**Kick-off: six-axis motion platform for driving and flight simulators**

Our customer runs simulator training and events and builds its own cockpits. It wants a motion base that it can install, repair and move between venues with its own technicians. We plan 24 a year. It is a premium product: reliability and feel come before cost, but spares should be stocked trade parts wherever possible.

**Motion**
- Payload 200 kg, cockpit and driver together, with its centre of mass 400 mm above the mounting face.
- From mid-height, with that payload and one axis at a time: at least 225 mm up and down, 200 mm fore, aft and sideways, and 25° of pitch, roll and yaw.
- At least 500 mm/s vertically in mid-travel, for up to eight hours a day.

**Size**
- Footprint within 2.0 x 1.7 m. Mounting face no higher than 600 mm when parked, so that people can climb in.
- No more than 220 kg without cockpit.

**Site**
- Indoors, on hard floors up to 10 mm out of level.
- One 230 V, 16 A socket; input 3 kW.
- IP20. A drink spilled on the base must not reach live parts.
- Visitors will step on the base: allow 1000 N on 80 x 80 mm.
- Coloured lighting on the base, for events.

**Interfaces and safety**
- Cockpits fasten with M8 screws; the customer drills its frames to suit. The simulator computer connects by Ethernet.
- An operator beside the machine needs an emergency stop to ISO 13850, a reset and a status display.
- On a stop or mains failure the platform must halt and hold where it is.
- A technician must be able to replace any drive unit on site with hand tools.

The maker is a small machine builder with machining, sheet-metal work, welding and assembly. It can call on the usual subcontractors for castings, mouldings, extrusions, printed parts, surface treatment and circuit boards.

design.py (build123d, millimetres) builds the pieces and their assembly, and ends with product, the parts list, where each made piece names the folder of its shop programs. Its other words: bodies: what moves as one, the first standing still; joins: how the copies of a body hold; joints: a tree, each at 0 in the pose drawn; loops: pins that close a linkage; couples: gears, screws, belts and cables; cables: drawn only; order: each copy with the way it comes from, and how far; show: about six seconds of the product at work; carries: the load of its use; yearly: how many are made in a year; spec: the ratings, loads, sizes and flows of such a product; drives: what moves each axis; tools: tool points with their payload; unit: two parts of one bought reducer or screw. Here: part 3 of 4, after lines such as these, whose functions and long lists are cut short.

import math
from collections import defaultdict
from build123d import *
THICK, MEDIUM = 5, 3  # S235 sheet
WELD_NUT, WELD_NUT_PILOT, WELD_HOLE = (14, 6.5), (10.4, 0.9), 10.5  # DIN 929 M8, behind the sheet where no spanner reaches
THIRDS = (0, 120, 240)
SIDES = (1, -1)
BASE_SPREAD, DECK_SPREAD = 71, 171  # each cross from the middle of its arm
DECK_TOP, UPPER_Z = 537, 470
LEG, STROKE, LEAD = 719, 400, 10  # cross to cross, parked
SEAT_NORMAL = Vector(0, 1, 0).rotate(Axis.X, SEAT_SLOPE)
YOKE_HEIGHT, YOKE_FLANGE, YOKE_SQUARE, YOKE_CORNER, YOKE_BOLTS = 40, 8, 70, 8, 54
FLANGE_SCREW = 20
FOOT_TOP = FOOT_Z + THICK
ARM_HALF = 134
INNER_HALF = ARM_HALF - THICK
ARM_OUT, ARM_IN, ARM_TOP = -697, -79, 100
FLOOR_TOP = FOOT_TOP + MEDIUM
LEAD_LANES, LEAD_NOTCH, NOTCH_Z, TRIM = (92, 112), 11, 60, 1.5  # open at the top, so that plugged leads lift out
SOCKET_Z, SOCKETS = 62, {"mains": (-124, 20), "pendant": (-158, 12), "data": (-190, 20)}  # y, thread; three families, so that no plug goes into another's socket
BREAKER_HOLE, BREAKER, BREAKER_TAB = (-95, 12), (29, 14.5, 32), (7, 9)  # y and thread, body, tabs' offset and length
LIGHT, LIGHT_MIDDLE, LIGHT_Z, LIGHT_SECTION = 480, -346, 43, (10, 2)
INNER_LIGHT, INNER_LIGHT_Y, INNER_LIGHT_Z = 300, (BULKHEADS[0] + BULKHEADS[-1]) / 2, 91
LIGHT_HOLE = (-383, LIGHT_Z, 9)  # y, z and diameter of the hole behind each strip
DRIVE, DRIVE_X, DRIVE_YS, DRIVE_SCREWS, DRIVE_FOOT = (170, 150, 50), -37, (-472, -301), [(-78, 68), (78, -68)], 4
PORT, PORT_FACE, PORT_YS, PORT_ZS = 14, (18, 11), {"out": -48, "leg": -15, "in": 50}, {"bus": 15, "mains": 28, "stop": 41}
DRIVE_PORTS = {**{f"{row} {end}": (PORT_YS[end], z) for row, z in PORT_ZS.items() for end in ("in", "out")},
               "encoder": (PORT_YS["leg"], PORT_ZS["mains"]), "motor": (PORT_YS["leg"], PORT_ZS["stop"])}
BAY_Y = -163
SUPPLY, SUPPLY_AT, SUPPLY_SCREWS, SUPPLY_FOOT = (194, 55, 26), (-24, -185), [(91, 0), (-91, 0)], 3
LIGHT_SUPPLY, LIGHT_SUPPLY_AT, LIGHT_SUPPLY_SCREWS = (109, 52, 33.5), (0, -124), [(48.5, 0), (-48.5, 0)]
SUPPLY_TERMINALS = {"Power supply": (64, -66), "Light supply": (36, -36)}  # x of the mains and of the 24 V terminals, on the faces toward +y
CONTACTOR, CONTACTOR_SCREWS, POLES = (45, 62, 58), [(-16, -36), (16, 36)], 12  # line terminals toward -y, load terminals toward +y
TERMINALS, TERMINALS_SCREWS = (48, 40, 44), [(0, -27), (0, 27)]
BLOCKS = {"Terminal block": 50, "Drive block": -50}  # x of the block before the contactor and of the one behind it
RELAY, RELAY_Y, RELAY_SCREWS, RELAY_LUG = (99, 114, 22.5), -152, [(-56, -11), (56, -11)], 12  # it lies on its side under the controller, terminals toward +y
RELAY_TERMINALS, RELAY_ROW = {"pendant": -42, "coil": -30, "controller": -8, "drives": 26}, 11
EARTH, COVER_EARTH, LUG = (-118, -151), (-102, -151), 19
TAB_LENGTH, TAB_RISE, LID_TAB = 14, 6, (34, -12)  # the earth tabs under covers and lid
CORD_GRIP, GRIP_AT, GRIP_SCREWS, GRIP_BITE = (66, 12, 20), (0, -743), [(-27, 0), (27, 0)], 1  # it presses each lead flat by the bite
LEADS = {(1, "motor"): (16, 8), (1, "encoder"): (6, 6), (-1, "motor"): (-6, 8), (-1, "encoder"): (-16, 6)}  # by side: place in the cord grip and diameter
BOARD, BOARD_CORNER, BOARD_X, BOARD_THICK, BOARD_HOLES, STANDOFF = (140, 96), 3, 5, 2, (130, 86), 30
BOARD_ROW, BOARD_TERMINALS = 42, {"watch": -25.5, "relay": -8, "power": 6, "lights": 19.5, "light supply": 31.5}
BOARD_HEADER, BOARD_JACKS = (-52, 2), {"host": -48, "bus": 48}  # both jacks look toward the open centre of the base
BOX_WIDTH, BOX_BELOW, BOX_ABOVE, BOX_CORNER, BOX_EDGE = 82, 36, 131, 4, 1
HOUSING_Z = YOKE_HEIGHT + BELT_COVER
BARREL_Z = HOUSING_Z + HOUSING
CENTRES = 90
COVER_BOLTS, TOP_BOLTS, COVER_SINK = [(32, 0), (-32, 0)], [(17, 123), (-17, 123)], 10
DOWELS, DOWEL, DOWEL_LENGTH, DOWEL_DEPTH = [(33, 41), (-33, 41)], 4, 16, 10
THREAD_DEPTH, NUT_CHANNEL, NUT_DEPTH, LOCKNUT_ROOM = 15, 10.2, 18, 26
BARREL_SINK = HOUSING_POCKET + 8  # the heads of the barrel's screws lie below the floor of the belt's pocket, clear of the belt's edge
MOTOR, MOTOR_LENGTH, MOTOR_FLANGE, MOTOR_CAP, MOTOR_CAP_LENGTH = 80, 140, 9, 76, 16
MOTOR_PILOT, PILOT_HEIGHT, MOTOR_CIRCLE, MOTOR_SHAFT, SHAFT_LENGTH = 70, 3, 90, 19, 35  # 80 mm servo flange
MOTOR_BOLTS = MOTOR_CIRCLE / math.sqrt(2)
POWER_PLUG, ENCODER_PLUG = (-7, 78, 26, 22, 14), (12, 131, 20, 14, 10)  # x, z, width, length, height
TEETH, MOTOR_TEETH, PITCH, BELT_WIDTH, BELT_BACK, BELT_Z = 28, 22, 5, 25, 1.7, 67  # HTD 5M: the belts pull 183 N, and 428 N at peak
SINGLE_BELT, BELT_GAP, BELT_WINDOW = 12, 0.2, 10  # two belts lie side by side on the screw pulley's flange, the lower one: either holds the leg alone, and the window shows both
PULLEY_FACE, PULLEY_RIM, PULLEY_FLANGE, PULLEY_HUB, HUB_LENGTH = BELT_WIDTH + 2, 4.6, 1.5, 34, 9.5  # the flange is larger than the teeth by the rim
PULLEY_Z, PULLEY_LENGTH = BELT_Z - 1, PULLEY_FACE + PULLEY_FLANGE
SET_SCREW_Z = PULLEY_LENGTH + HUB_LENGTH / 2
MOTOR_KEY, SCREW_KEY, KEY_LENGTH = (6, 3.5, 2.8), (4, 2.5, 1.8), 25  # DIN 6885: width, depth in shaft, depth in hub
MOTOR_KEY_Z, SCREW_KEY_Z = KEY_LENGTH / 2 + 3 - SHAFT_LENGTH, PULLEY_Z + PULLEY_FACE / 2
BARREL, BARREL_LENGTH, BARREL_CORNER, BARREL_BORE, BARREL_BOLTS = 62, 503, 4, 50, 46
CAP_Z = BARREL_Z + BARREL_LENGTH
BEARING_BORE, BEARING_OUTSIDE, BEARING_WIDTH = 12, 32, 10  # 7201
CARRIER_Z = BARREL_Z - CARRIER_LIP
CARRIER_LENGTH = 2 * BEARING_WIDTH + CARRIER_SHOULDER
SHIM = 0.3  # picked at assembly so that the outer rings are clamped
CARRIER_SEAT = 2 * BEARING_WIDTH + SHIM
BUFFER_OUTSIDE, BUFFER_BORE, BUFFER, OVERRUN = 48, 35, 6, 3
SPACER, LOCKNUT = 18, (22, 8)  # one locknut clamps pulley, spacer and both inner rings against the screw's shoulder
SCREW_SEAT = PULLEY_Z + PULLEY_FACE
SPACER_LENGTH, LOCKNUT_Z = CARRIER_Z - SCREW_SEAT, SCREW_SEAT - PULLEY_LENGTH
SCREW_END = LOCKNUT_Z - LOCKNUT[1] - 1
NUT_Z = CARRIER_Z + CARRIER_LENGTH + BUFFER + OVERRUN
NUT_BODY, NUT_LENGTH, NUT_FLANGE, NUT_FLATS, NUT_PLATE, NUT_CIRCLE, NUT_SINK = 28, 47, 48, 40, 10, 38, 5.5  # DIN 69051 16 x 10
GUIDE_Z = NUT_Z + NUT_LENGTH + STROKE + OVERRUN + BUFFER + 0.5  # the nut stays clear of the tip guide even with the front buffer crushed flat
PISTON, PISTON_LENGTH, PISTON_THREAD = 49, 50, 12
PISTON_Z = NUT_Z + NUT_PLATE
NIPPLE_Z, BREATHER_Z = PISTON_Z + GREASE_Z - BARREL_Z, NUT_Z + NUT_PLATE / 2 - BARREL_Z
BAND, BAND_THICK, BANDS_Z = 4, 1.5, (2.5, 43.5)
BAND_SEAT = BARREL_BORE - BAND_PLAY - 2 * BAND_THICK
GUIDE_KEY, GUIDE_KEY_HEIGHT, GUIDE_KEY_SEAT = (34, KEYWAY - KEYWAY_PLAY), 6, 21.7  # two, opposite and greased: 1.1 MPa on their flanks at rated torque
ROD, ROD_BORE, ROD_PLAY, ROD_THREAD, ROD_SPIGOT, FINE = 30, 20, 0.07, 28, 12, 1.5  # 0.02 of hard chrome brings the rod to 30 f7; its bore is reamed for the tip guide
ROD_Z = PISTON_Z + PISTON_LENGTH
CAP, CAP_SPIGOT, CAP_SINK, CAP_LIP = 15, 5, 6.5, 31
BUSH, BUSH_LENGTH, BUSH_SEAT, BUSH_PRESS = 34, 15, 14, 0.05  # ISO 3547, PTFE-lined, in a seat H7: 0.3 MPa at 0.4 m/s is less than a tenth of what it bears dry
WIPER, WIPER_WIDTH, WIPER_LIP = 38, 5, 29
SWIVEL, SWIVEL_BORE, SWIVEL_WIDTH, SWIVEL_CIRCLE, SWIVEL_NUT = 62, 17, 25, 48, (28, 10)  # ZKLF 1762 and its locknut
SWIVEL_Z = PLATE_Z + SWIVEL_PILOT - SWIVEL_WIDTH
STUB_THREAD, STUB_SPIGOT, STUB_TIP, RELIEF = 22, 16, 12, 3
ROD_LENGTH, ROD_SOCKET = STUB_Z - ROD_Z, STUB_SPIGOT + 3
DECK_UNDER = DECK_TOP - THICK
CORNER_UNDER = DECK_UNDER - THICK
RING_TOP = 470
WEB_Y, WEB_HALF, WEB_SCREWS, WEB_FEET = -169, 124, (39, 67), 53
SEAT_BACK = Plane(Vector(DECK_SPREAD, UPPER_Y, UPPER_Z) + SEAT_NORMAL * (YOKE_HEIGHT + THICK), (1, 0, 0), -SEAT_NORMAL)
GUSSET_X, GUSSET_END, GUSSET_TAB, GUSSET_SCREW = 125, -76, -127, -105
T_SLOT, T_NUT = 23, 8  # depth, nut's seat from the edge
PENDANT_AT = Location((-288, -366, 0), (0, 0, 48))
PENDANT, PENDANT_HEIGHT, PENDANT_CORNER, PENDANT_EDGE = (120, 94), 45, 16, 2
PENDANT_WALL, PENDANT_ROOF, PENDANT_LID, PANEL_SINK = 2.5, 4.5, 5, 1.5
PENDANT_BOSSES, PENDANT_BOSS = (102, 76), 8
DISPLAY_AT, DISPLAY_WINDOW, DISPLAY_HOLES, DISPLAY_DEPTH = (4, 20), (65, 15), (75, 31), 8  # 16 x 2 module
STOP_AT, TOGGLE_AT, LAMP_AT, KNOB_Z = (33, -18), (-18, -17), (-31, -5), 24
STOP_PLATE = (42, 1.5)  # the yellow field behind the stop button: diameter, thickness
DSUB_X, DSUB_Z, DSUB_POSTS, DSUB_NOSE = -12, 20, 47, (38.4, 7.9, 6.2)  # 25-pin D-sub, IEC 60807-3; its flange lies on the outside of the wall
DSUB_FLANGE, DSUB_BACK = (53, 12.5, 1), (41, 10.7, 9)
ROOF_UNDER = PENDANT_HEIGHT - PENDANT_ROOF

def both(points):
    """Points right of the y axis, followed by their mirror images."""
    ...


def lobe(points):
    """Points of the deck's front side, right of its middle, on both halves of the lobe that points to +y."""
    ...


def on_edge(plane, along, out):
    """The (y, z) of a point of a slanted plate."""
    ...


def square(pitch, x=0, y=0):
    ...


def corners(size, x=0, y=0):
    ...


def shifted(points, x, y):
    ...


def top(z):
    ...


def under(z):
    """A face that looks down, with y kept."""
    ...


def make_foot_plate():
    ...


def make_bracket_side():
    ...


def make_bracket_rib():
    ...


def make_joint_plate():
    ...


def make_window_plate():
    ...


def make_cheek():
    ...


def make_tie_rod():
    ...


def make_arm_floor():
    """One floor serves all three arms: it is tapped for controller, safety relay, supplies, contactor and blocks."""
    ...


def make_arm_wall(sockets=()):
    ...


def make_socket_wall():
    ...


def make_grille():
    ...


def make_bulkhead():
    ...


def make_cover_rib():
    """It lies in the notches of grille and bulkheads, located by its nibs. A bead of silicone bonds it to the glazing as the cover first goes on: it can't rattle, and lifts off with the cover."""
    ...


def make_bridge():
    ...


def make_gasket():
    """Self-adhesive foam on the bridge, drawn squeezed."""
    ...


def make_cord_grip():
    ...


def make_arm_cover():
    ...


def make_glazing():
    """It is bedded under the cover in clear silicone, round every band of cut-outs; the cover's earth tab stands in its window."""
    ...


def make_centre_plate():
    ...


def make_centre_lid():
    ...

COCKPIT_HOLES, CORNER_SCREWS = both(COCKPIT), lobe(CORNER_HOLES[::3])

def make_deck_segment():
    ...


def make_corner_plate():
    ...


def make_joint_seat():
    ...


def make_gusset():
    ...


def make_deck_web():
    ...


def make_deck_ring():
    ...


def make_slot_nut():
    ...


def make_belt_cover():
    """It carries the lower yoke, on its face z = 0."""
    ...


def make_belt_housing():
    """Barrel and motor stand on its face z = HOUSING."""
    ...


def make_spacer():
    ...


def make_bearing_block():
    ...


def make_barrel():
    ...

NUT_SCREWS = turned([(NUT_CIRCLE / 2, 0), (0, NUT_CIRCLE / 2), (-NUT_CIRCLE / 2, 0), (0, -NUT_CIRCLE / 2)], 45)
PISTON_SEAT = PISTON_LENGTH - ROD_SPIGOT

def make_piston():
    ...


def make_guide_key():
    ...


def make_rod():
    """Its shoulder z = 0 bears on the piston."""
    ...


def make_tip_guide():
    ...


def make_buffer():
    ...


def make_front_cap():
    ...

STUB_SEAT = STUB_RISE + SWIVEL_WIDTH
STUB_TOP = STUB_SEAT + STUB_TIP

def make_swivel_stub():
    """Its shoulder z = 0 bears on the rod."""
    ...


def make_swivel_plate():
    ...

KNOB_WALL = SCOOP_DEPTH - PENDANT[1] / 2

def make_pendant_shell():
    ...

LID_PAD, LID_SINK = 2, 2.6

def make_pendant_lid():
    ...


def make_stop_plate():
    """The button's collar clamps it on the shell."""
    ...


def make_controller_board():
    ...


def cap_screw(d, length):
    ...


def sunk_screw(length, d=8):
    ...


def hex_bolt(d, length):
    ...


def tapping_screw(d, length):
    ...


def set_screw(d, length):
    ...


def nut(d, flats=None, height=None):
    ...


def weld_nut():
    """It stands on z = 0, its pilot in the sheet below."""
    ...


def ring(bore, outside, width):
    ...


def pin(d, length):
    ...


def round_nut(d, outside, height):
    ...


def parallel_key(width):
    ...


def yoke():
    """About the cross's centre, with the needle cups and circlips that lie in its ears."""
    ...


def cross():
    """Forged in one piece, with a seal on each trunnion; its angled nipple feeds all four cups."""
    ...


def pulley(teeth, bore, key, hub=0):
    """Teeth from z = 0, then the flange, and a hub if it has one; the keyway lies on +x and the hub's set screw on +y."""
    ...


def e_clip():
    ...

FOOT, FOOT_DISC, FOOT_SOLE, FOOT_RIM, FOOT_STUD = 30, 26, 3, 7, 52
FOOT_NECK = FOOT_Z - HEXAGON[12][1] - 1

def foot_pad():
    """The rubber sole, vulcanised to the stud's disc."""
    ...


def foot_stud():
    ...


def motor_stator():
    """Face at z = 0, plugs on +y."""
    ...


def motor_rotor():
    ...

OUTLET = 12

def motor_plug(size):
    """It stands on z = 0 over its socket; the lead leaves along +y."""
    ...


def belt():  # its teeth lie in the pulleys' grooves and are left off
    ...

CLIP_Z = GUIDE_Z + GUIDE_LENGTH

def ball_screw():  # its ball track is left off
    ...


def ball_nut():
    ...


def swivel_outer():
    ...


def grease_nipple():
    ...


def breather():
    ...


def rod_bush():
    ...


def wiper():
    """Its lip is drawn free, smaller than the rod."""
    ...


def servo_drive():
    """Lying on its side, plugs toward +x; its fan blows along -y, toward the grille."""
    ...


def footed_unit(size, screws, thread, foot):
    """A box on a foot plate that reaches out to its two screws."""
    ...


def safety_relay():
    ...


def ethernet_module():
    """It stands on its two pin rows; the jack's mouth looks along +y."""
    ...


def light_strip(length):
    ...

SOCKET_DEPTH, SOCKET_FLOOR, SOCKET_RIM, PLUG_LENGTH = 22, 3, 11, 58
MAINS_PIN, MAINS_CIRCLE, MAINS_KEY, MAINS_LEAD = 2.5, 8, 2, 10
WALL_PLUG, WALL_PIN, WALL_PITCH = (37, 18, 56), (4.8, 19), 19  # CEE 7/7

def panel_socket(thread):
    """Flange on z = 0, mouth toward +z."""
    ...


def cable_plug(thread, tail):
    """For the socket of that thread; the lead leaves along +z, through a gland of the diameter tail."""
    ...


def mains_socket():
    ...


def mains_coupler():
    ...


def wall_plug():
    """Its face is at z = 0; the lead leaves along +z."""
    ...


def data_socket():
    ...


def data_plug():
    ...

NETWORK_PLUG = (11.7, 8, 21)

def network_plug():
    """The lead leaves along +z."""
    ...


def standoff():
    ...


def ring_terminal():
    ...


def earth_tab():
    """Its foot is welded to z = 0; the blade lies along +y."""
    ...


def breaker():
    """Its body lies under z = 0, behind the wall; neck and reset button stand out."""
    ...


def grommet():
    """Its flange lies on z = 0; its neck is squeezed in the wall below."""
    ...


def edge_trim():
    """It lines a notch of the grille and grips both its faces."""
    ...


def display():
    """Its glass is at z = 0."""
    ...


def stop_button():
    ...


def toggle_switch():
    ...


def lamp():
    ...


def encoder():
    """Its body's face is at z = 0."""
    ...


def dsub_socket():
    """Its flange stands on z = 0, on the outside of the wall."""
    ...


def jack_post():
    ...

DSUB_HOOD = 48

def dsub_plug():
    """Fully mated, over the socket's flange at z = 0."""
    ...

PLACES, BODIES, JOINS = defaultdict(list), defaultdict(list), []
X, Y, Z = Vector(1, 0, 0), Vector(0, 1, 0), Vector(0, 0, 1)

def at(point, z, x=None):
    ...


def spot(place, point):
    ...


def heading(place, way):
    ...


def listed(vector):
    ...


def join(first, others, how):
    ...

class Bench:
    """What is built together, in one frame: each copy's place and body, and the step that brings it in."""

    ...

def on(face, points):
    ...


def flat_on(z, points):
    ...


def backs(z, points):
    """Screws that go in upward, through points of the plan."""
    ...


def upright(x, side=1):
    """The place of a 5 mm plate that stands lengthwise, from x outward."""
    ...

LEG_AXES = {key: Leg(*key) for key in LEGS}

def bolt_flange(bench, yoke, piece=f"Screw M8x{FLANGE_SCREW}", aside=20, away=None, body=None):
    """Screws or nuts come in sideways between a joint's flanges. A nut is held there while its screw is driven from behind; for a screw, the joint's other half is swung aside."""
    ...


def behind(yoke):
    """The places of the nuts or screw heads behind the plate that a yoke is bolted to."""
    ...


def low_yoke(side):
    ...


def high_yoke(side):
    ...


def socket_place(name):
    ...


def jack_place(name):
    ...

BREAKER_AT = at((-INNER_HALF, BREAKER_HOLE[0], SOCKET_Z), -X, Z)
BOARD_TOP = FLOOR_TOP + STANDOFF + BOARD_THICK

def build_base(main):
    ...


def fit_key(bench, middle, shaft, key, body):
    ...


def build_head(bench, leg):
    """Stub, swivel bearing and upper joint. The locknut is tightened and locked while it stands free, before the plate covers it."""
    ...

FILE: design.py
def build_cylinder(leg):
    barrel, screw, rod, rotor = map(leg.body, ("barrel", "screw", "rod", "rotor"))
    bench, parts = Bench(leg.body("cylinder"), barrel, leg.arm * leg.barrel), leg.parts
    parts["screw"] = bench.unit([("Ball screw", Location(), screw), ("Ball nut", top(NUT_Z), rod)], Z, 0)
    join(parts["screw"][0], bench.put("Tip guide", top(GUIDE_Z), body=screw), "press")
    bench.put("Tip clip", top(CLIP_Z), way=-X, travel=20, body=screw)
    bench.put("Piston", top(PISTON_Z), travel=470, body=rod)
    bench.put("Screw M5x16", *backs(NUT_Z + NUT_SINK, NUT_SCREWS), body=rod)
    bench.put("Rod", top(ROD_Z), travel=430, body=rod)
    bench.put("Guide band", *[top(PISTON_Z + z) for z in BANDS_Z], body=rod, in_place="wound")
    bench.put("Guide key", *[at((side * GUIDE_KEY_SEAT, 0, PISTON_Z + PISTON_LENGTH / 2), X * side, Z) for side in SIDES], travel=10, body=rod)

    cartridge = bench.aside("bearings")
    block, = cartridge.put("Bearing block", top(CARRIER_Z))
    join(block, cartridge.put("Buffer", top(CARRIER_Z + CARRIER_LENGTH)), "glue")
    cartridge.put("Shim", top(CARRIER_Z + CARRIER_SEAT - SHIM), way=-Z, travel=30)
    for k in (1, 0):  # back to back
        seat = top(CARRIER_Z + k * BEARING_WIDTH)
        cartridge.unit([("Screw bearing outer", seat), ("Screw bearing inner", seat, screw)], -Z, 30)
    bench.take(cartridge, -Z, 90)
    bench.put("Spacer", top(SCREW_SEAT), way=-Z, travel=60, body=screw)
    fit_key(bench, top(SCREW_KEY_Z), BEARING_BORE, SCREW_KEY, screw)
    bench.put("Barrel", top(BARREL_Z), travel=540)
    for piece, z in (("Grease nipple", NIPPLE_Z), ("Breather", BREATHER_Z)):
        bench.put(piece, at((0, -BARREL / 2, BARREL_Z + z), -Y), travel=10)
    housing, = bench.put("Belt housing", top(HOUSING_Z), way=-Z, travel=60)
    bench.put("Screw M6x20", *backs(HOUSING_Z + BARREL_SINK, square(BARREL_BOLTS)), travel=50)

    nose = bench.aside("cap")
    cap, = nose.put("Front cap", top(CAP_Z))
    join(cap, nose.put("Rod bush", top(CAP_Z - CAP_SPIGOT + BUSH_SEAT - BUSH_LENGTH), way=-Z), "press")
    join(cap, nose.put("Buffer", top(CAP_Z - CAP_SPIGOT - BUFFER), way=-Z), "glue")
    join(cap, nose.put("Wiper", top(CAP_Z + CAP - WIPER_WIDTH)), "press")
    bench.take(nose, Z, 40)
    bench.put("Screw M6x20", *flat_on(CAP_Z + CAP - CAP_SINK, square(BARREL_BOLTS)))

    drive, face, hub = bench.aside("motor"), Pos(0, CENTRES, BARREL_Z), Pos(0, CENTRES, PULLEY_Z)
    parts["motor"] = drive.unit([("Motor stator", face), ("Motor rotor", face, rotor)], Z, 0)
    fit_key(drive, face * top(MOTOR_KEY_Z), MOTOR_SHAFT, MOTOR_KEY, rotor)
    parts["pulleys"] = drive.put("Motor pulley", hub, way=-Z, body=rotor)
    drive.put("Set screw M4x6", hub * at((0, MOTOR_SHAFT / 2 + 6, SET_SCREW_Z), Y), travel=12, body=rotor)
    bench.take(drive, Z, 50)
    bench.put("Nut M6", *[p * Rot(0, 0, 90) for p in backs(HOUSING_Z + NUT_DEPTH, square(MOTOR_BOLTS, 0, CENTRES))])
    bench.put("Screw M6x30", *on(face * top(MOTOR_FLANGE), square(MOTOR_BOLTS)), travel=140)
    parts["belt"], _ = [bench.put("Belt", top(PULLEY_Z + BELT_GAP + k * (SINGLE_BELT + BELT_GAP)), way=-Z)[0] for k in (1, 0)]
    parts["pulleys"] += bench.put("Screw pulley", top(SCREW_SEAT) * Rot(180, 0, 0), travel=45, body=screw)
    bench.put("Screw locknut", under(LOCKNUT_Z), travel=20, body=screw)
    join(housing, bench.put("Dowel", *flat_on(HOUSING_Z - DOWEL_LENGTH / 2, DOWELS), way=-Z), "press")
    bench.put("Belt cover", top(YOKE_HEIGHT), way=-Z)
    bench.put("Screw M6x40", *backs(YOKE_HEIGHT + COVER_SINK, COVER_BOLTS + TOP_BOLTS), travel=60)
    for piece, size in (("Power plug", POWER_PLUG), ("Encoder plug", ENCODER_PLUG)):
        join(parts["motor"][0], bench.put(piece, face * at((size[0], MOTOR / 2 + 2, size[1]), Y, X), travel=15), "press")  # pushed on, then held by its own screws
    bench.take(build_head(bench, leg), Z, 50)  # the stub is set with high-strength threadlocker, as the rod is in its piston

    bench.frame, yoke = leg.arm, leg.barrel * at((0, 0, 0), -Z, Y)
    bench.unit([("Yoke", yoke), ("Cross", leg.low_cross, leg.body("lower cross")), ("Yoke", low_yoke(leg.side), "base")], -leg.along, 40)
    bolt_flange(bench, yoke)
    return bench


def weld_corner(deck, angle):
    corner = deck.aside(f"corner {angle // 120 + 1}", frame=Rot(0, 0, angle))
    plate, = corner.put("Corner plate", top(CORNER_UNDER))
    join(plate, corner.put("Weld nut", *backs(CORNER_UNDER, CORNER_SCREWS), travel=10), "weld")
    seats = []
    for side in SIDES:
        corner.frame = Rot(0, 0, angle + side * 120)
        middle = Vector(side * DECK_SPREAD, *on_edge(SEAT_BACK, 0, 0 if side > 0 else THICK))
        gusset, = corner.put("Gusset", upright(GUSSET_X, side), way=-Z)
        seats += corner.put("Joint seat", at(middle, SEAT_NORMAL * -side, X * side), way=-SEAT_NORMAL)
        join(plate, [gusset, seats[-1]], "weld")
        join(gusset, seats[-1:], "weld")
    join(seats[0], seats[1:], "weld")
    return corner

def build_deck():
    """The deck's frame: ring, webs and corners, still open at the top."""
    deck, across = Bench("deck", "deck"), Rot(0, 0, 90)
    deck.put("Deck ring", top(RING_TOP - THICK))
    for angle in THIRDS:
        deck.frame, feet = Rot(0, 0, angle), both([(WEB_FEET, WEB_Y)])
        deck.put("Deck web", Plane.XZ.offset(-WEB_Y - THICK / 2).location, way=Z)
        deck.put("Slot nut", *flat_on(RING_TOP + T_NUT, feet), way=-Y, travel=20)
        deck.put("Screw M8x25", *backs(RING_TOP - THICK, feet))
    for angle in THIRDS:
        deck.take(weld_corner(deck, angle), Z, 80)
    for angle in THIRDS:
        deck.frame = Rot(0, 0, angle)
        for side in SIDES:
            foot = [(side * (GUSSET_X + THICK / 2), GUSSET_SCREW)]
            deck.put("Slot nut", *[p * across for p in flat_on(RING_TOP + T_NUT, foot)], way=X * -side, travel=80, then=[Z * -60])
            deck.put("Screw M8x25", *backs(RING_TOP - THICK, foot))
    return deck


def close_deck(arms):
    """The segments go on last and hide the driver's slots."""
    for arm in arms.values():
        arm.put("Slot nut", *backs(DECK_UNDER - T_NUT, both([(x, WEB_Y) for x in WEB_SCREWS])), way=-Y, travel=20, body="deck")
    for arm in arms.values():
        arm.put("Deck segment", top(DECK_UNDER), body="deck")
        arm.put("Flush screw M8x16", *flat_on(DECK_TOP, CORNER_SCREWS), body="deck")
        arm.put("Flush screw M8x25", *flat_on(DECK_TOP, lobe([(x, WEB_Y) for x in WEB_SCREWS])), body="deck")


DSUB_FACE = at((DSUB_X, PENDANT[1] / 2, DSUB_Z), Y, X)
DSUB_SEAT = DSUB_FACE * top(DSUB_FLANGE[2])


def build_pendant():
    bench, panel = Bench("pendant", "base", PENDANT_AT), PENDANT_HEIGHT - PANEL_SINK
    shell, = bench.put("Pendant shell", Location())
    bench.put("Display", Pos(*DISPLAY_AT, ROOF_UNDER), way=-Z, travel=45)
    bench.put("Tapping screw 2.2", *backs(ROOF_UNDER - DISPLAY_DEPTH - 1.6, corners(DISPLAY_HOLES, *DISPLAY_AT)))
    bench.put("Stop plate", Pos(*STOP_AT, PENDANT_HEIGHT))
    bench.put("Stop button", Pos(*STOP_AT, PENDANT_HEIGHT + STOP_PLATE[1]))
    bench.put("Panel nut M16", *backs(ROOF_UNDER, [STOP_AT]))
    bench.put("Toggle", Pos(*TOGGLE_AT, panel), way=-Z, travel=55)
    bench.put("Toggle nut", Pos(*TOGGLE_AT, panel), travel=20)
    join(shell, bench.put("Lamp", Pos(*LAMP_AT, ROOF_UNDER - 1), way=-Z, travel=50), "glue")
    knob = at((0, KNOB_WALL + PENDANT_WALL, KNOB_Z), -Y, X)
    bench.put("Encoder", knob, way=Y, travel=22)
    bench.put("Encoder nut", knob * top(PENDANT_WALL), travel=25)
    socket, = bench.put("D-sub socket", DSUB_FACE, travel=20)
    posts = both([(DSUB_POSTS / 2, 0)])
    bench.put("Jack post", *on(DSUB_SEAT, posts))
    bench.put("Nut M3", *[p * Rot(0, 0, 90) for p in on(DSUB_FACE * under(-PENDANT_WALL), posts)], travel=8)
    bench.put("Pendant lid", Location(), way=-Z)
    bench.put("Tapping screw 2.9", *backs(LID_SINK, corners(PENDANT_BOSSES)))
    join(socket, bench.put("D-sub plug", DSUB_SEAT), "press")  # pushed on, then held by its thumbscrews
    return bench


HUB_PLUG = at((-170, -215, WALL_PLUG[0] / 2), -Y.rotate(Axis.Z, -20), Z)
HOST_PLUG = Pos(-470, 62, NETWORK_PLUG[1] / 2) * Rot(0, 0, 50) * Rot(90, 0, 0)


def build():
    main = Bench("platform", "base")
    arms = build_base(main)
    # While the deck is off a leg swings freely, which clears its foot's screws for a straight driver: raised to 70 degrees the lower two, leant 25 degrees to either side,
    # with its neighbour, the upper two. Then it is propped in its parked place
    for leg in LEG_AXES.values():
        arms[leg.angle].take(build_cylinder(leg), SEAT_NORMAL, 60)
        bolt_flange(arms[leg.angle], low_yoke(leg.side))
    main.take(build_deck(), Z, 120)
    for leg in LEG_AXES.values():  # these screws go in from above, through the corner plate's slots
        arms[leg.angle].put(f"Screw M8x{FLANGE_SCREW}", *behind(high_yoke(leg.side)), travel=110, body="deck")
        bolt_flange(arms[leg.angle], high_yoke(leg.side), piece="Nut M8", aside=30, away=-Z, body="deck")
    close_deck(arms)
    main.take(build_pendant(), Z, 60)
    for name in map(str.capitalize, SOCKETS):
        join(f"{name} socket-1", main.put(f"{name} plug", socket_place(name.lower()), travel=60), "press")  # pushed in, then held by its coupling ring
    main.put("Wall plug", HUB_PLUG, way=-X, travel=80)
    main.put("Network plug", HOST_PLUG, way=Z)
    return main.steps


ORDER = build()


# ================================================================ Motion
# In a hexapod one leg can run its whole stroke only while the others stand clear. These are their strokes, by arm and side as seen from a right leg.
# It is the works' trial, at creeping speed, with the deck empty and the monitor set to 44 degrees: an upper joint bends up to 43.5, and its yokes meet at 45.
# In service the legs use their whole strokes together, and the trip circuit must stop any leg that leaves the others before a joint reaches 40;
# where such a leg comes to rest has still to be worked out
CLEAR_STROKES = {(0, -1): 205, (120, 1): 90, (120, -1): 165, (240, 1): 210, (240, -1): 175}


def joints_of(leg):
    n, body = leg.number, leg.body
    low, high, along = spot(leg.arm, leg.low), spot(leg.arm, leg.high), heading(leg.arm, leg.along)

    def hinge(name, fixed, moves, point, axis):
        return {"name": f"{name} {n}", "type": "hinge", "on": fixed, "moves": moves, "at": listed(point), "axis": listed(axis)}

    chain = [
        hinge("lower pitch", "base", body("lower cross"), low, heading(leg.arm, leg.low_pin)),
        hinge("lower swing", body("lower cross"), body("barrel"), low, heading(leg.arm, leg.low_swing)),
        {"name": body("leg"), "type": "slide", "on": body("barrel"), "moves": body("rod"), "at": listed(low + along * CAP_Z), "axis": listed(along), "range": [0, STROKE],
         "after": {other.body("leg"): CLEAR_STROKES[(other.angle - leg.angle) * leg.side % 360, other.side * leg.side] for other in LEG_AXES.values() if other is not leg}},
        hinge("screw", body("barrel"), body("screw"), low + along * (CARRIER_Z + BEARING_WIDTH), along),
        hinge("motor", body("barrel"), body("rotor"), spot(leg.arm * leg.barrel, (0, CENTRES, BARREL_Z)), along),
        hinge("swivel", body("rod"), body("swivel"), low + along * (SWIVEL_Z + SWIVEL_WIDTH / 2), along),
        hinge("upper swing", body("swivel"), body("upper cross"), high, heading(leg.arm, leg.high_swing)),
    ]
    return chain + [hinge("upper pitch", body("upper cross"), "deck", high, heading(leg.arm, X))] * (n == 1)


NEUTRAL = 854 - DECK_TOP


def pose(sway=0, surge=0, heave=0, pitch=0, roll=0, yaw=0):
    """The six strokes for a pose of the deck, counted from its neutral height."""
    deck = Pos(sway, -surge, UPPER_Z + NEUTRAL + heave) * Rot(pitch, roll, yaw) * top(-UPPER_Z)
    return {leg.body("leg"): round((spot(deck * leg.arm, leg.high) - spot(leg.arm, leg.low)).length - LEG, 1) for leg in LEG_AXES.values()}


SHOW = [pose(), pose(surge=200, pitch=18), pose(surge=-150, pitch=-18), pose(sway=180, roll=20), pose(sway=-180, roll=-20), pose(yaw=28), pose(heave=240), pose(heave=-NEUTRAL)]


# ================================================================ Cables
DARK, PALE, LIVE, BLUE, GREEN = "black rubber", "#d9d6c8 plastic", "brown plastic", "blue plastic", "#9bbf2a plastic"
PORT_X = DRIVE_X + DRIVE[0] / 2 + PORT
LANES, FAR_LANE = {"bus": 84, "mains": LEAD_LANES[0], "stop": 84}, LEAD_LANES[1]  # the runs along the right wall of each arm
LEVELS = {**{row: FLOOR_TOP + z for row, z in PORT_ZS.items()}, "earth": 39, "relay": FLOOR_TOP + RELAY_ROW, "supply": 53, "lid": 67, "power": 72, "coil": 78, "return": 84, "lights": 89}
RETURN_LANE, SOCKET_LANE, LIGHT_DROP, STOP_CABLE = 100, -74, 70, 7
COIL, COIL_AT, COIL_Z, LOOP_AT = 53, (-8, -632), 39, (-882, 146)


def cable(d, finish, route, radius=None):
    """Straight runs joined by bends. Each corner of the route is a point of the base, or a body and a point."""
    bodies, points = zip(*[c if isinstance(c[0], str) else ("base", Vector(c)) for c in map(tuple, route)])
    runs = [b - a for a, b in zip(points, points[1:])]
    turns = [0, *[math.tan(math.radians(a.get_angle(b)) / 2) for a, b in zip(runs, runs[1:])], 0]
    through = [(bodies[0], points[0], runs[0])]
    for k in range(1, len(runs)):
        reach = turns[k] * min(radius or 5 * d, runs[k - 1].length / (turns[k - 1] + turns[k]), runs[k].length / (turns[k] + turns[k + 1]))
        through += [(bodies[k], points[k] + run.normalized() * reach * way, run) for run, way in ((runs[k - 1], -1), (runs[k], 1))]
    through.append((bodies[-1], points[-1], runs[-1]))
    inner = [p for p, after in zip(through[1:], through[2:]) if min((p[1] - other).length for other in (points[0], after[1])) > 1]
    kept = [through[0], *inner, through[-1]]
    return {"d": d, "finish": finish, "through": [[body, listed(point), listed(way.normalized())] for body, point, way in kept]}


def coil(d, finish, start, points, end):
    """A lead that lies in loose turns between two plugs, each given by the place of its tail."""
    points = [start.position, *map(Vector, points), end.position]
    ways = [heading(start, Z), *[(b - p).normalized() + (p - a).normalized() for a, p, b in zip(points, points[1:], points[2:])], heading(end, -Z)]
    return {"d": d, "finish": finish, "through": [["base", listed(point), listed(way.normalized())] for point, way in zip(points, ways)]}


def in_arm(angle, *points):
    return [Vector(p).rotate(Axis.Z, angle) for p in points]


def meet(first, x1, second, x2, z):
    """Where a lengthwise run of one arm crosses a run of another."""
    turn = math.radians(second - first)
    return in_arm(first, (x1, (x2 - x1 * math.cos(turn)) / math.sin(turn), z))


def to_port(angle, drive, port, lane):
    y, z = DRIVE_YS[drive] + DRIVE_PORTS[port][0], FLOOR_TOP + DRIVE_PORTS[port][1]
    return in_arm(angle, (lane, y, z), (PORT_X, y, z))


def feed(angle, row):
    return to_port(angle, 1, f"{row} in", LANES[row])


def from_board(terminal, level, aside=0):
    x, y, z = BOARD_X + BOARD_TERMINALS[terminal] + aside, BAY_Y + BOARD_ROW + 4.6, BOARD_TOP + 4
    return [(x, y, z), (x, y + 14, z), (x, y + 44, LEVELS[level])]


def from_relay(terminal, reach):
    x, y = BOARD_X + RELAY_TERMINALS[terminal], RELAY_Y + RELAY[1] / 2
    return [(x, y, LEVELS["relay"]), (x, y + reach, LEVELS["relay"])]


def on_block(block, x, z, face=1):
    """A terminal on a block's inner face, or on its outer one."""
    return (BLOCKS[block] + x, BAY_Y + face * TERMINALS[1] / 2, z)


def from_block(x, level, block="Terminal block"):
    return in_arm(240, on_block(block, x, LEVELS[level]))


def on_supply(piece, side, level):
    """The mains terminals of a supply (side 0) or its 24 V terminals (side 1)."""
    size, (_, y) = (SUPPLY, SUPPLY_AT) if piece == "Power supply" else (LIGHT_SUPPLY, LIGHT_SUPPLY_AT)
    return (SUPPLY_TERMINALS[piece][side], y + size[1] / 2, LEVELS[level])


def bridged(start, y, end):
    """A wire that leaves one unit of the third arm, runs across at y and enters another."""
    return in_arm(240, start, (start[0], y, start[2]), (end[0], y, end[2]), end)


def motor_leads(angle, leg):
    """Over the belt housing, in a loop between the paired legs, through the cord grip, once round in the arm's mouth, and to the drive."""
    drive, place, body = (leg.side + 1) // 2, leg.arm * leg.barrel, leg.body("barrel")
    for port, (x, z, _, length, height) in (("motor", POWER_PLUG), ("encoder", ENCODER_PLUG)):
        (lane, d), out = LEADS[leg.side, port], LEAD_LANES[drive]
        y, outlet = CENTRES + MOTOR / 2 + 2 + height / 2, BARREL_Z + z - length / 2 - OUTLET
        edge = spot(leg.barrel, (0, BOX_ABOVE + 16, HOUSING_Z + 14))
        on_leg = [spot(place, (x, y, outlet)), spot(place, (x, y, BARREL_Z + 36)), spot(leg.arm, (lane, edge.Y, edge.Z))]
        floor, stagger, r = FOOT_TOP + d / 2, 0.35 * lane, COIL + lane
        down = [(lane, *LOOP_AT), (lane, sum(LOOP_AT) - floor, floor), (lane, GRIP_AT[1], floor), (lane, GRIP_AT[1] + 29 - stagger, floor),
                (COIL_AT[0] + r, COIL_AT[1] - 28 - stagger, COIL_Z + 7)]
        turn = [(COIL_AT[0] + r * i, COIL_AT[1] + r * j, COIL_Z + rise) for i, j, rise in ((1, 1, 7), (-1, 1, 14), (-1, -1, 22))]
        away = (out, COIL_AT[1] - r, FLOOR_TOP + DRIVE_PORTS[port][1])
        yield cable(d, DARK, [*[(body, p) for p in on_leg], *in_arm(angle, *down, *turn, away), *to_port(angle, drive, port, out)], 70)


def arm_wiring(angle):
    for row, d in (("bus", 5), ("mains", 8), ("stop", STOP_CABLE)):
        yield cable(d, DARK, to_port(angle, 1, f"{row} out", LANES[row])[::-1] + to_port(angle, 0, f"{row} in", LANES[row]))
    (y, z, _), face, level = LIGHT_HOLE, INNER_HALF - LIGHT_SECTION[1] / 2, LEVELS["lights"]
    yield cable(3, DARK, in_arm(angle, (-ARM_HALF, y, z - 1.6), (ARM_HALF, y, z - 1.6)))
    yield cable(3, DARK, in_arm(angle, (face, y, INNER_LIGHT_Z), (LIGHT_DROP, y, INNER_LIGHT_Z), (LIGHT_DROP, y, z + 1.6), (-ARM_HALF, y, z + 1.6)))
    end, start = INNER_LIGHT_Y + INNER_LIGHT / 2 - 6, from_board("lights", "lights", {0: 4, 120: 0, 240: -4}[angle])
    across = [(start[-1][0], ARM_IN + {0: 22, 120: 60, 240: 36}[angle], level), *in_arm(angle, (FAR_LANE, ARM_IN + 22, level))]
    yield cable(3, DARK, [*start, *across, *in_arm(angle, (FAR_LANE, end, level), (face, end, level))])
    lug = in_arm(angle, (EARTH[0], EARTH[1] + LUG, FLOOR_TOP + 3), (EARTH[0], EARTH[1] + 2 * LUG, FLOOR_TOP + 3), (COVER_EARTH[0], ARM_IN + 20, LEVELS["earth"]))
    way, y = {0: (20, -80), 120: (9, -10), 240: (-18, -80)}[angle]
    yield cable(3, GREEN, [*lug, *in_arm(240, (BLOCKS["Terminal block"] + way, y, LEVELS["earth"])), *from_block(way, "earth")])
    (x, y), low, high = COVER_EARTH, FLOOR_TOP + 3, ARM_TOP - TAB_RISE
    yield cable(3, GREEN, in_arm(angle, (x, y + LUG, low), (x, y + 36, low), (x, y + 36, high), (x, y + TAB_LENGTH, high)))


SOCKET_BACKS = {name: Vector(SOCKET_DEPTH - ARM_HALF, y, SOCKET_Z) for name, (y, _) in SOCKETS.items()}


def mains_wiring():
    """Inlet, breaker and terminal block; from there to both supplies, and through the contactor to the drive block, which alone feeds the drives."""
    mains, supply, lane, low, (inlet, out) = LEVELS["mains"], LEVELS["supply"], LANES["mains"], LEVELS["relay"] + 1, BLOCKS.values()
    back, y, _ = SOCKET_BACKS["mains"]
    line, load = [spot(BREAKER_AT, (side * BREAKER_TAB[0], 0, -BREAKER[2] - BREAKER_TAB[1])) for side in SIDES]
    yield cable(7, DARK, [(back, y, mains), (back + 52, y, mains), *meet(0, back + 52, 240, inlet + 16, mains), *from_block(16, "mains")])
    yield cable(3.4, LIVE, [(back, y, SOCKET_Z + 4), (line.X + 15, y, SOCKET_Z + 4), line + X * 15, line])
    yield cable(3.4, LIVE, [load, load + X * 15, *meet(0, load.X + 15, 240, inlet + 20, supply), *from_block(20, "supply")])
    for piece, x in (("Power supply", -14), ("Light supply", -4)):
        end = on_supply(piece, 0, "supply")
        yield cable(6, DARK, [*from_block(x, "supply"), *meet(240, inlet + x, 120, end[0], supply), *in_arm(120, end)])
    (x, y), high = LID_TAB, ARM_TOP - TAB_RISE
    yield cable(3, GREEN, in_arm(240, (x, y - TAB_LENGTH, high), (x, y - 58, high), (x, y - 100, LEVELS["lid"])) + from_block(x - inlet, "lid"))
    for face, block in ((-1, "Terminal block"), (1, "Drive block")):
        end = BAY_Y + face * CONTACTOR[1] / 2
        for pole, finish in ((POLES, LIVE), (-POLES, BLUE)):
            inner = pole * face < 0
            yield cable(3.4, finish, bridged(on_block(block, -pole, low, face), end + face * (11 if inner else 17), (pole, end, low)), 11)
    behind_blocks = BAY_Y - TERMINALS[1] / 2 - 24
    yield cable(3.4, GREEN, bridged(on_block("Terminal block", 0, supply - 2, -1), behind_blocks, on_block("Drive block", 0, supply - 2, -1)))
    for angle, x in ((0, POLES), (120, -POLES)):
        yield cable(8, DARK, [*from_block(x, "mains", "Drive block"), *meet(240, out + x, angle, lane, mains), *feed(angle, "mains")])
    yield cable(8, DARK, in_arm(240, on_block("Drive block", 0, mains, -1), (out, behind_blocks, mains), (lane, behind_blocks, mains)) + feed(240, "mains"))


def stop_wiring():
    """Pendant, safety relay, contactor, the stop cable from drive to drive, and the watch lead from the last drive to the controller."""
    relay, stop, high, start = LEVELS["relay"], LEVELS["stop"], LEVELS["return"], SOCKET_BACKS["pendant"] - Z * 2.5
    end = from_relay("pendant", 18)
    yield cable(5, DARK, [start, start + X * 8, (SOCKET_LANE, start.Y, relay), (SOCKET_LANE, end[1][1], relay), *end[::-1]])
    start, end = from_relay("controller", 13), from_board("relay", "relay")[0]
    yield cable(4, DARK, [*start, (*start[1][:2], end[2]), end])
    start = from_relay("coil", 12)
    x, y, _ = start[1]
    yield cable(5, DARK, [*start, (x, y + 26, LEVELS["coil"]), *meet(0, x, 240, 0, LEVELS["coil"]), *in_arm(240, (0, BAY_Y + CONTACTOR[1] / 2, LEVELS["coil"]))])
    start = from_relay("drives", 44)
    yield cable(STOP_CABLE, DARK, [*start, (LANES["stop"], start[1][1], stop), *feed(0, "stop")])
    y = DRIVE_YS[0] + PORT_YS["out"]
    out = [(PORT_X, y, stop), (RETURN_LANE, y, high), (RETURN_LANE, ARM_IN + 20, high)]
    for angle in THIRDS[:2]:
        yield cable(STOP_CABLE, DARK, in_arm(angle, *out) + in_arm(angle + 120, (LANES["stop"], ARM_IN + 10, high), (LANES["stop"], BAY_Y, stop)) + feed(angle + 120, "stop"))
    yield cable(5, DARK, in_arm(240, *out) + from_board("watch", "return")[::-1])


def controller_wiring():
    bus, power = LEVELS["bus"], LEVELS["power"]
    start, (x, y, z) = from_board("power", "power"), on_supply("Power supply", 1, "supply")
    yield cable(5, DARK, [*start[:2], *meet(0, start[0][0], 120, x, power), *in_arm(120, (x, y + 45, power), (x, y + 12, z), (x, y, z))])
    start, (x, y, z) = from_board("light supply", "mains"), on_supply("Light supply", 1, "supply")
    yield cable(4, DARK, [*start, *meet(0, start[0][0], 120, x, z), *in_arm(120, (x, y, z))])
    host, master = [spot(jack_place(name), (0, 0, 2 * NETWORK_PLUG[2])) for name in BOARD_JACKS]
    yield cable(5, DARK, [master, master + Y * 20, (LANES["bus"], master.Y + 20, bus), *feed(0, "bus")])
    for angle in THIRDS[:2]:
        out = to_port(angle, 0, "bus out", FAR_LANE)[::-1] + in_arm(angle, (FAR_LANE, ARM_IN + 20, bus))
        yield cable(5, DARK, out + in_arm(angle + 120, (LANES["bus"], ARM_IN + 10, bus)) + feed(angle + 120, "bus"))
    start, high = SOCKET_BACKS["data"], host.Z + 2
    yield cable(5, DARK, [start, start + X * 8, (SOCKET_LANE, start.Y, high), (SOCKET_LANE, host.Y + 20, high), host + Y * 20, host])
    start, (x, y), high = SOCKET_BACKS["pendant"] + Z * 2.5, shifted([BOARD_HEADER], BOARD_X, BAY_Y)[0], LEVELS["lights"]
    yield cable(5, DARK, [start, start + X * 10, (start.X + 32, start.Y, high), (x, y, high), (x, y, BOARD_TOP + 7)])


def pendant_wiring():
    back, low = PENDANT[1] / 2 - DSUB_BACK[2], DSUB_Z - 3
    for run in ([(-10, back, low), (-10, 24, low), (-10, 24, ROOF_UNDER - DISPLAY_DEPTH - 5.6)],
                *[[(4, back, z), (4, STOP_AT[1], z), (STOP_AT[0] - 7, STOP_AT[1], z)] for z in (low, low + 4)],  # a pair for each of the button's contacts
                [(TOGGLE_AT[0], back, low), (*TOGGLE_AT, low), (*TOGGLE_AT, PENDANT_HEIGHT - PANEL_SINK - 18.1)],
                [(LAMP_AT[0] + 2, back, low), (*LAMP_AT, low), (*LAMP_AT, ROOF_UNDER - 5)],
                [(-3, back, KNOB_Z - 2), (-3, KNOB_WALL + PENDANT_WALL + 8, KNOB_Z - 2)]):
        across = (Z if run[-1][0] > 0 else X) * 0.8
        for side, finish in zip(SIDES, ("red plastic", "black plastic")):
            yield cable(1.4, finish, [spot(PENDANT_AT, Vector(p) + across * side) for p in run])


def outside_leads():
    tails = {name: socket_place(name) * top(PLUG_LENGTH) for name in SOCKETS}
    yield coil(MAINS_LEAD, DARK, tails["mains"], [(-248, -150, 84), (-250, -220, 102), (-190, -274, 110), (-118, -246, 109), (-92, -160, 108), (-120, -58, 108), (-225, -20, 111),
                                          (-305, -52, 88), (-366, -148, 34), (-340, -235, 16), (-285, -282, 6), (-225, -300, 8)], HUB_PLUG * top(WALL_PLUG[2]))
    yield coil(6, PALE, PENDANT_AT * DSUB_SEAT * top(DSUB_HOOD), [(-414, -245, 8), (-418, -176, 4), (-372, -137, 3), (-299, -117, 3), (-230, -165, 4), (-235, -240, 14), (-300, -272, 20),
                                                                  (-375, -240, 26), (-422, -160, 20), (-405, -92, 14), (-337, -61, 10), (-259, -82, 12), (-220, -150, 12), (-228, -228, 24),
                                                                  (-295, -255, 30), (-370, -210, 40), (-392, -140, 38), (-325, -108, 34), (-245, -148, 56)], tails["pendant"])
    yield coil(4.5, PALE, tails["data"], [(-250, -182, 42), (-315, -163, 18), (-395, -173, 12), (-455, -112, 8), (-463, -28, 4), (-425, 9, 9), (-363, 0, 4), (-293, -41, 14), (-240, -118, 26),
                                          (-245, -205, 32), (-315, -238, 44), (-400, -205, 48), (-436, -140, 36), (-431, -70, 18), (-424, 0, 3)], HOST_PLUG * top(2 * NETWORK_PLUG[2]))


CABLES = [*[lead for (angle, _), leg in LEG_AXES.items() for lead in motor_leads(angle, leg)], *[lead for angle in THIRDS for lead in arm_wiring(angle)],
          *mains_wiring(), *stop_wiring(), *controller_wiring(), *pendant_wiring(), *outside_leads()]


# ================================================================ Pieces
def made(name, material, finish, **words):
    return {name: {"folder": name.lower().replace(" ", "_"), "material": material, "finish": finish, **words}}


def bought(name, finish, material=None, grams=None, **words):
    return {"bought": name, "finish": finish, **({"material": material, "grams": grams} if material else {}), **words}


def thread(male, d, pitch, start, end, x=0, y=0):
    return {"male": male, "d": d, "pitch": pitch, "from": [x, y, start], "to": [x, y, end]}


STEEL, ALUMINIUM, BLACK, MATT = "mild steel S235", "aluminium 6061-T6", "#17181a paint", "#232527 paint"
SHEET = ["Foot plate", "Bracket side", "Bracket rib", "Joint plate", "Window plate", "Cheek", "Arm floor", "Arm wall", "Socket wall", "Grille", "Bulkhead", "Bridge", "Arm cover", "Cover rib",
         "Centre plate", "Centre lid", "Deck segment", "Corner plate", "Joint seat", "Gusset", "Deck web", "Deck ring", "Swivel plate"]
CAP_SCREWS = [(3, 6), (4, 8), (4, 25), (5, 16), (6, 20), (6, 30), (6, 35), (6, 40), (8, 10), (8, 16), (8, 20), (8, 25), (8, 30)]
MOTOR_NAME = "AC servo motor 230 V 1000 W 3.2 Nm 3000 rpm, 80 mm flange, with a reinforced spring brake of 7 Nm (24 V 18 W, closing in 40 ms) and a battery-less 17-bit multi-turn absolute encoder"
JOINT_NAME = "flanged universal joint 70 x 80, 40 degrees, 6 kN axial, with a forged cross, sealed needle cups, a grease nipple and no end float"
FOOT_NAME = "levelling foot M12 x 40 with a non-slip rubber sole 30"
SCREW_NAME = "ball screw 16 x 10 C7 with machined ends and a counterbored flange nut"
BEARING_NAME, SWIVEL_NAME = "angular contact ball bearing 7201 2RS 12 x 32 x 10", "axial angular contact ball bearing ZKLF1762-2Z 17 x 62 x 25"

if __name__ == "__main__":

    def copies(name, piece):
        return [place * piece for place in PLACES[name]]

    assembly = Compound(children=[
        *copies("Foot plate", make_foot_plate()),  # Foot plate
        *copies("Bracket side", make_bracket_side()),  # Bracket side
        *copies("Bracket rib", make_bracket_rib()),  # Bracket rib
        *copies("Joint plate", make_joint_plate()),  # Joint plate
        *copies("Window plate", make_window_plate()),  # Window plate
        *copies("Cheek", make_cheek()),  # Cheek
        *copies("Tie rod", make_tie_rod()),  # Tie rod
        *copies("Arm floor", make_arm_floor()),  # Arm floor
        *copies("Arm wall", make_arm_wall()),  # Arm wall
        *copies("Socket wall", make_socket_wall()),  # Socket wall
        *copies("Grille", make_grille()),  # Grille
        *copies("Bulkhead", make_bulkhead()),  # Bulkhead
        *copies("Bridge", make_bridge()),  # Bridge
        *copies("Gasket", make_gasket()),  # Gasket
        *copies("Arm cover", make_arm_cover()),  # Arm cover
        *copies("Cover rib", make_cover_rib()),  # Cover rib
        *copies("Glazing", make_glazing()),  # Glazing
        *copies("Cord grip", make_cord_grip()),  # Cord grip
        *copies("Centre plate", make_centre_plate()),  # Centre plate
        *copies("Centre lid", make_centre_lid()),  # Centre lid
        *copies("Deck segment", make_deck_segment()),  # Deck segment
        *copies("Corner plate", make_corner_plate()),  # Corner plate
        *copies("Joint seat", make_joint_seat()),  # Joint seat
        *copies("Gusset", make_gusset()),  # Gusset
        *copies("Deck web", make_deck_web()),  # Deck web
        *copies("Deck ring", make_deck_ring()),  # Deck ring
        *copies("Slot nut", make_slot_nut()),  # Slot nut
        *copies("Belt cover", make_belt_cover()),  # Belt cover
        *copies("Belt housing", make_belt_housing()),  # Belt housing
        *copies("Spacer", make_spacer()),  # Spacer
        *copies("Bearing block", make_bearing_block()),  # Bearing block
        *copies("Barrel", make_barrel()),  # Barrel
        *copies("Piston", make_piston()),  # Piston
        *copies("Guide key", make_guide_key()),  # Guide key
        *copies("Rod", make_rod()),  # Rod
        *copies("Tip guide", make_tip_guide()),  # Tip guide
        *copies("Buffer", make_buffer()),  # Buffer
        *copies("Front cap", make_front_cap()),  # Front cap
        *copies("Swivel stub", make_swivel_stub()),  # Swivel stub
        *copies("Swivel plate", make_swivel_plate()),  # Swivel plate
        *copies("Pendant shell", make_pendant_shell()),  # Pendant shell
        *copies("Pendant lid", make_pendant_lid()),  # Pendant lid
        *copies("Stop plate", make_stop_plate()),  # Stop plate
        *copies("Controller board", make_controller_board()),  # Controller board
        *copies("Motor stator", motor_stator()),  # Motor stator
        *copies("Motor rotor", motor_rotor()),  # Motor rotor
        *copies("Power plug", motor_plug(POWER_PLUG)),  # Power plug
        *copies("Encoder plug", motor_plug(ENCODER_PLUG)),  # Encoder plug
        *copies("Belt", belt()),  # Belt
        *copies("Motor pulley", pulley(MOTOR_TEETH, MOTOR_SHAFT, MOTOR_KEY, HUB_LENGTH)),  # Motor pulley
        *copies("Screw pulley", pulley(TEETH, BEARING_BORE, SCREW_KEY)),  # Screw pulley
        *copies("Ball screw", ball_screw()),  # Ball screw
        *copies("Ball nut", ball_nut()),  # Ball nut
        *copies("Screw bearing outer", ring(18.5, BEARING_OUTSIDE, BEARING_WIDTH)),  # Screw bearing outer
        *copies("Screw bearing inner", ring(BEARING_BORE, 18.4, BEARING_WIDTH)),  # Screw bearing inner
        *copies("Shim", ring(22, BEARING_OUTSIDE - 0.1, SHIM)),  # Shim
        *copies("Screw locknut", round_nut(BEARING_BORE, *LOCKNUT)),  # Screw locknut
        *copies("Swivel outer", swivel_outer()),  # Swivel outer
        *copies("Swivel inner", ring(SWIVEL_BORE, 30, SWIVEL_WIDTH)),  # Swivel inner
        *copies("Swivel locknut", round_nut(SWIVEL_BORE, *SWIVEL_NUT)),  # Swivel locknut
        *copies("Guide band", ring(BAND_SEAT, BAND_SEAT + 2 * BAND_THICK, BAND)),  # Guide band
        *copies("Rod bush", rod_bush()),  # Rod bush
        *copies("Wiper", wiper()),  # Wiper
        *copies("Grease nipple", grease_nipple()),  # Grease nipple
        *copies("Breather", breather()),  # Breather
        *copies("Tip clip", e_clip()),  # Tip clip
        *copies("Yoke", yoke()),  # Yoke
        *copies("Cross", cross()),  # Cross
        *copies("Dowel", pin(DOWEL, DOWEL_LENGTH)),  # Dowel
        *copies("Key 4x4", parallel_key(4)),  # Key 4x4
        *copies("Key 6x6", parallel_key(6)),  # Key 6x6
        *copies("Foot pad", foot_pad()),  # Foot pad
        *copies("Foot stud", foot_stud()),  # Foot stud
        *copies("Servo drive", servo_drive()),  # Servo drive
        *copies("Power supply", footed_unit(SUPPLY, SUPPLY_SCREWS, 3, SUPPLY_FOOT)),  # Power supply
        *copies("Light supply", footed_unit(LIGHT_SUPPLY, LIGHT_SUPPLY_SCREWS, 3, SUPPLY_FOOT)),  # Light supply
        *copies("Contactor", footed_unit(CONTACTOR, CONTACTOR_SCREWS, 4, DRIVE_FOOT)),  # Contactor
        *copies("Terminal block", footed_unit(TERMINALS, TERMINALS_SCREWS, 4, DRIVE_FOOT)),  # Terminal block
        *copies("Drive block", footed_unit(TERMINALS, TERMINALS_SCREWS, 4, DRIVE_FOOT)),  # Drive block
        *copies("Safety relay", safety_relay()),  # Safety relay
        *copies("Ethernet module", ethernet_module()),  # Ethernet module
        *copies("Earth terminal", ring_terminal()),  # Earth terminal
        *copies("Earth tab", earth_tab()),  # Earth tab
        *copies("Breaker", breaker()),  # Breaker
        *copies("Breaker nut", nut(12, 14, 2.5)),  # Breaker nut

        *copies("Toothed washer", ring(4.3, 8, 0.5)),  # Toothed washer
        *copies("Grommet", grommet()),  # Grommet
        *copies("Edge trim", edge_trim()),  # Edge trim
        *copies("Standoff", standoff()),  # Standoff
        *copies("Side light", light_strip(LIGHT)),  # Side light
        *copies("Inner light", light_strip(INNER_LIGHT)),  # Inner light
        *copies("Mains socket", mains_socket()),  # Mains socket
        *copies("Pendant socket", panel_socket(SOCKETS["pendant"][1])),  # Pendant socket
        *copies("Data socket", data_socket()),  # Data socket
        *copies("Mains plug", mains_coupler()),  # Mains plug
        *copies("Wall plug", wall_plug()),  # Wall plug
        *copies("Pendant plug", cable_plug(SOCKETS["pendant"][1], 10)),  # Pendant plug
        *copies("Data plug", data_plug()),  # Data plug
        *copies("Network plug", network_plug()),  # Network plug
        *copies("Panel nut M12", nut(12, 14, 4)),  # Panel nut M12
        *copies("Panel nut M16", nut(16, 19, 4)),  # Panel nut M16
        *copies("Panel nut M20", nut(20, 24, 4)),  # Panel nut M20
        *copies("Display", display()),  # Display
        *copies("Stop button", stop_button()),  # Stop button
        *copies("Toggle", toggle_switch()),  # Toggle
        *copies("Toggle nut", nut(6, 8, 1.6)),  # Toggle nut
        *copies("Lamp", lamp()),  # Lamp
        *copies("Encoder", encoder()),  # Encoder
        *copies("Encoder nut", nut(7, 10, 2)),  # Encoder nut
        *copies("D-sub socket", dsub_socket()),  # D-sub socket
        *copies("Jack post", jack_post()),  # Jack post
        *copies("D-sub plug", dsub_plug()),  # D-sub plug
        *copies("Screw M3x6", cap_screw(3, 6)),  # Screw M3x6
        *copies("Screw M4x8", cap_screw(4, 8)),  # Screw M4x8
        *copies("Screw M4x25", cap_screw(4, 25)),  # Screw M4x25
        *copies("Screw M5x16", cap_screw(5, 16)),  # Screw M5x16
        *copies("Screw M6x20", cap_screw(6, 20)),  # Screw M6x20
        *copies("Screw M6x30", cap_screw(6, 30)),  # Screw M6x30
        *copies("Screw M6x35", cap_screw(6, 35)),  # Screw M6x35
        *copies("Screw M6x40", cap_screw(6, 40)),  # Screw M6x40
        *copies("Screw M8x10", cap_screw(8, 10)),  # Screw M8x10
        *copies("Screw M8x16", cap_screw(8, 16)),  # Screw M8x16
        *copies("Screw M8x20", cap_screw(8, 20)),  # Screw M8x20
        *copies("Screw M8x25", cap_screw(8, 25)),  # Screw M8x25
        *copies("Screw M8x30", cap_screw(8, 30)),  # Screw M8x30
        *copies("Flush screw M8x16", sunk_screw(16)),  # Flush screw M8x16
        *copies("Flush screw M8x25", sunk_screw(25)),  # Flush screw M8x25
        *copies("Set screw M4x6", set_screw(4, 6)),  # Set screw M4x6
        *copies("Nut M3", nut(3)),  # Nut M3
        *copies("Nut M6", nut(6)),  # Nut M6
        *copies("Nut M8", nut(8)),  # Nut M8
        *copies("Weld nut", weld_nut()),  # Weld nut
        *copies("Nut M12", nut(12)),  # Nut M12
        *copies("Washer M10", ring(10.5, 20, 2)),  # Washer M10
        *copies("Bolt M10x20", hex_bolt(10, 20)),  # Bolt M10x20
        *copies("Tapping screw 2.2", tapping_screw(2.2, 6.5)),  # Tapping screw 2.2
        *copies("Tapping screw 2.9", tapping_screw(2.9, 13)),  # Tapping screw 2.9
    ])

product = {
    "name": "Six-axis motion simulator platform",
    "yearly": 24,
    "pieces": {
        **{name: made(name, STEEL, BLACK)[name] for name in SHEET},
        **made("Tie rod", "steel S355", "#383b3a paint"),
        **made("Slot nut", STEEL, "blackened steel"),
        **made("Belt cover", ALUMINIUM, MATT),
        **made("Belt housing", ALUMINIUM, MATT),
        **made("Front cap", ALUMINIUM, MATT),
        **made("Spacer", "steel C45", "steel"),
        **made("Bearing block", ALUMINIUM, "aluminium"),
        **made("Barrel", "aluminium 6063-T6", "aluminium"),
        **made("Piston", ALUMINIUM, "aluminium", threads=[thread(False, ROD_THREAD, FINE, PISTON_LENGTH, PISTON_SEAT)]),
        **made("Rod", "stainless steel 304", "chrome", threads=[thread(True, ROD_THREAD, FINE, -RELIEF, -ROD_SPIGOT), thread(False, STUB_THREAD, FINE, ROD_LENGTH, ROD_LENGTH - ROD_SOCKET)]),
        **made("Swivel stub", "steel C45", "zinc steel", threads=[thread(True, STUB_THREAD, FINE, -RELIEF, -STUB_SPIGOT), thread(True, SWIVEL_BORE, 1, STUB_SEAT + 1, STUB_TOP)]),
        **made("Glazing", "PC V0", "clear"),
        **made("Gasket", "rubber NBR", "black rubber"),
        **made("Guide key", "acetal (POM)", "white plastic"),
        **made("Tip guide", "acetal (POM)", "white plastic"),
        **made("Buffer", "rubber NBR", "black rubber"),
        **made("Cord grip", "PA12", "black plastic"),
        **made("Pendant shell", "PA12", "#3d3d47 plastic"),
        **made("Pendant lid", "PA12", "#3d3d47 plastic"),
        **made("Stop plate", "PA12", "#f5c800 plastic"),
        **made("Controller board", "FR4", "green plastic"),
        # Every machine screw but the earth studs' is set with medium threadlocker
        **{f"Screw M{d}x{length}": bought(f"ISO4762 M{d}x{length}", "blackened steel" if d == 6 and length != 35 else "zinc steel") for d, length in CAP_SCREWS},
        **{f"Flush screw M8x{length}": bought(f"countersunk socket screw DIN 7991 M8 x {length}", "zinc steel", threads=[thread(True, 8, 1.25, -THICK, -length)]) for length in (16, 25)},
        "Set screw M4x6": {"bought": "ISO4026 M4x6"},
        **{f"Nut M{d}": {"bought": f"ISO4032 M{d}"} for d in (3, 6, 8, 12)},
        "Washer M10": {"bought": "ISO7089 M10"},
        **{f"Key {w}x{w}": bought(f"parallel key DIN 6885 A {w} x {w} x {KEY_LENGTH}", "steel") for w in (SCREW_KEY[0], MOTOR_KEY[0])},
        "Weld nut": bought("hexagon weld nut DIN 929 M8", BLACK, "steel", 6, threads=[thread(False, 8, 1.25, -WELD_NUT_PILOT[1], WELD_NUT[1])]),
        "Shim": bought("shim ring DIN 988 22 x 32 x 0.3", "steel", "steel", 1),
        "Bolt M10x20": {"bought": "ISO4017 M10x20"},
        "Tapping screw 2.2": {"bought": "TAPPING 2.2x6.5"},
        "Tapping screw 2.9": {"bought": "TAPPING 2.9x13"},
        "Dowel": {"bought": "ISO2338 4x16"},
        "Tip clip": {"bought": "DIN6799 8"},
        "Yoke": bought(JOINT_NAME, "#434233 paint", "steel", 480),
        "Cross": bought(JOINT_NAME, "#55533f paint", "steel", 140),
        "Foot pad": bought(FOOT_NAME, "black rubber", "rubber NBR", 4),
        "Foot stud": bought(FOOT_NAME, "zinc steel", "steel", 60, threads=[thread(True, 12, 1.75, FOOT_NECK, FOOT_STUD)]),
        "Motor stator": bought(MOTOR_NAME, "#454c55 paint", "aluminium", 3200),
        "Motor rotor": bought(MOTOR_NAME, "steel", "steel", 960),
        "Power plug": bought("keyed motor plug, 6 poles, power and brake, 250 V 20 A", "black plastic", "plastic", 15),
        "Encoder plug": bought("keyed encoder plug, 7 poles", "black plastic", "plastic", 8),
        "Belt": bought(f"timing belt HTD {2 * CENTRES + (TEETH + MOTOR_TEETH) * PITCH // 2}-5M-{SINGLE_BELT}, in pairs slit from one sleeve", "black rubber", "rubber", 14),
        "Motor pulley": bought(f"steel timing pulley HTD {MOTOR_TEETH}-5M-{BELT_WIDTH} with one flange and a hub, bored {MOTOR_SHAFT} H7 with a keyway", "blackened steel", "steel", 153,
                               threads=[{"male": False, "d": 4, "pitch": 0.7, "from": [0, PULLEY_HUB / 2, SET_SCREW_Z], "to": [0, MOTOR_SHAFT / 2, SET_SCREW_Z]}]),
        "Screw pulley": bought(f"steel timing pulley HTD {TEETH}-5M-{BELT_WIDTH} with one flange, bored {BEARING_BORE} H7 with a keyway", "blackened steel", "steel", 270),
        "Ball screw": bought(SCREW_NAME, "steel", "steel", 800, threads=[thread(True, BEARING_BORE, 1, LOCKNUT_Z + 2, SCREW_END)]),
        "Ball nut": bought(SCREW_NAME, "steel", "steel", 210),
        "Screw bearing outer": bought(BEARING_NAME, "steel", "steel", 25),
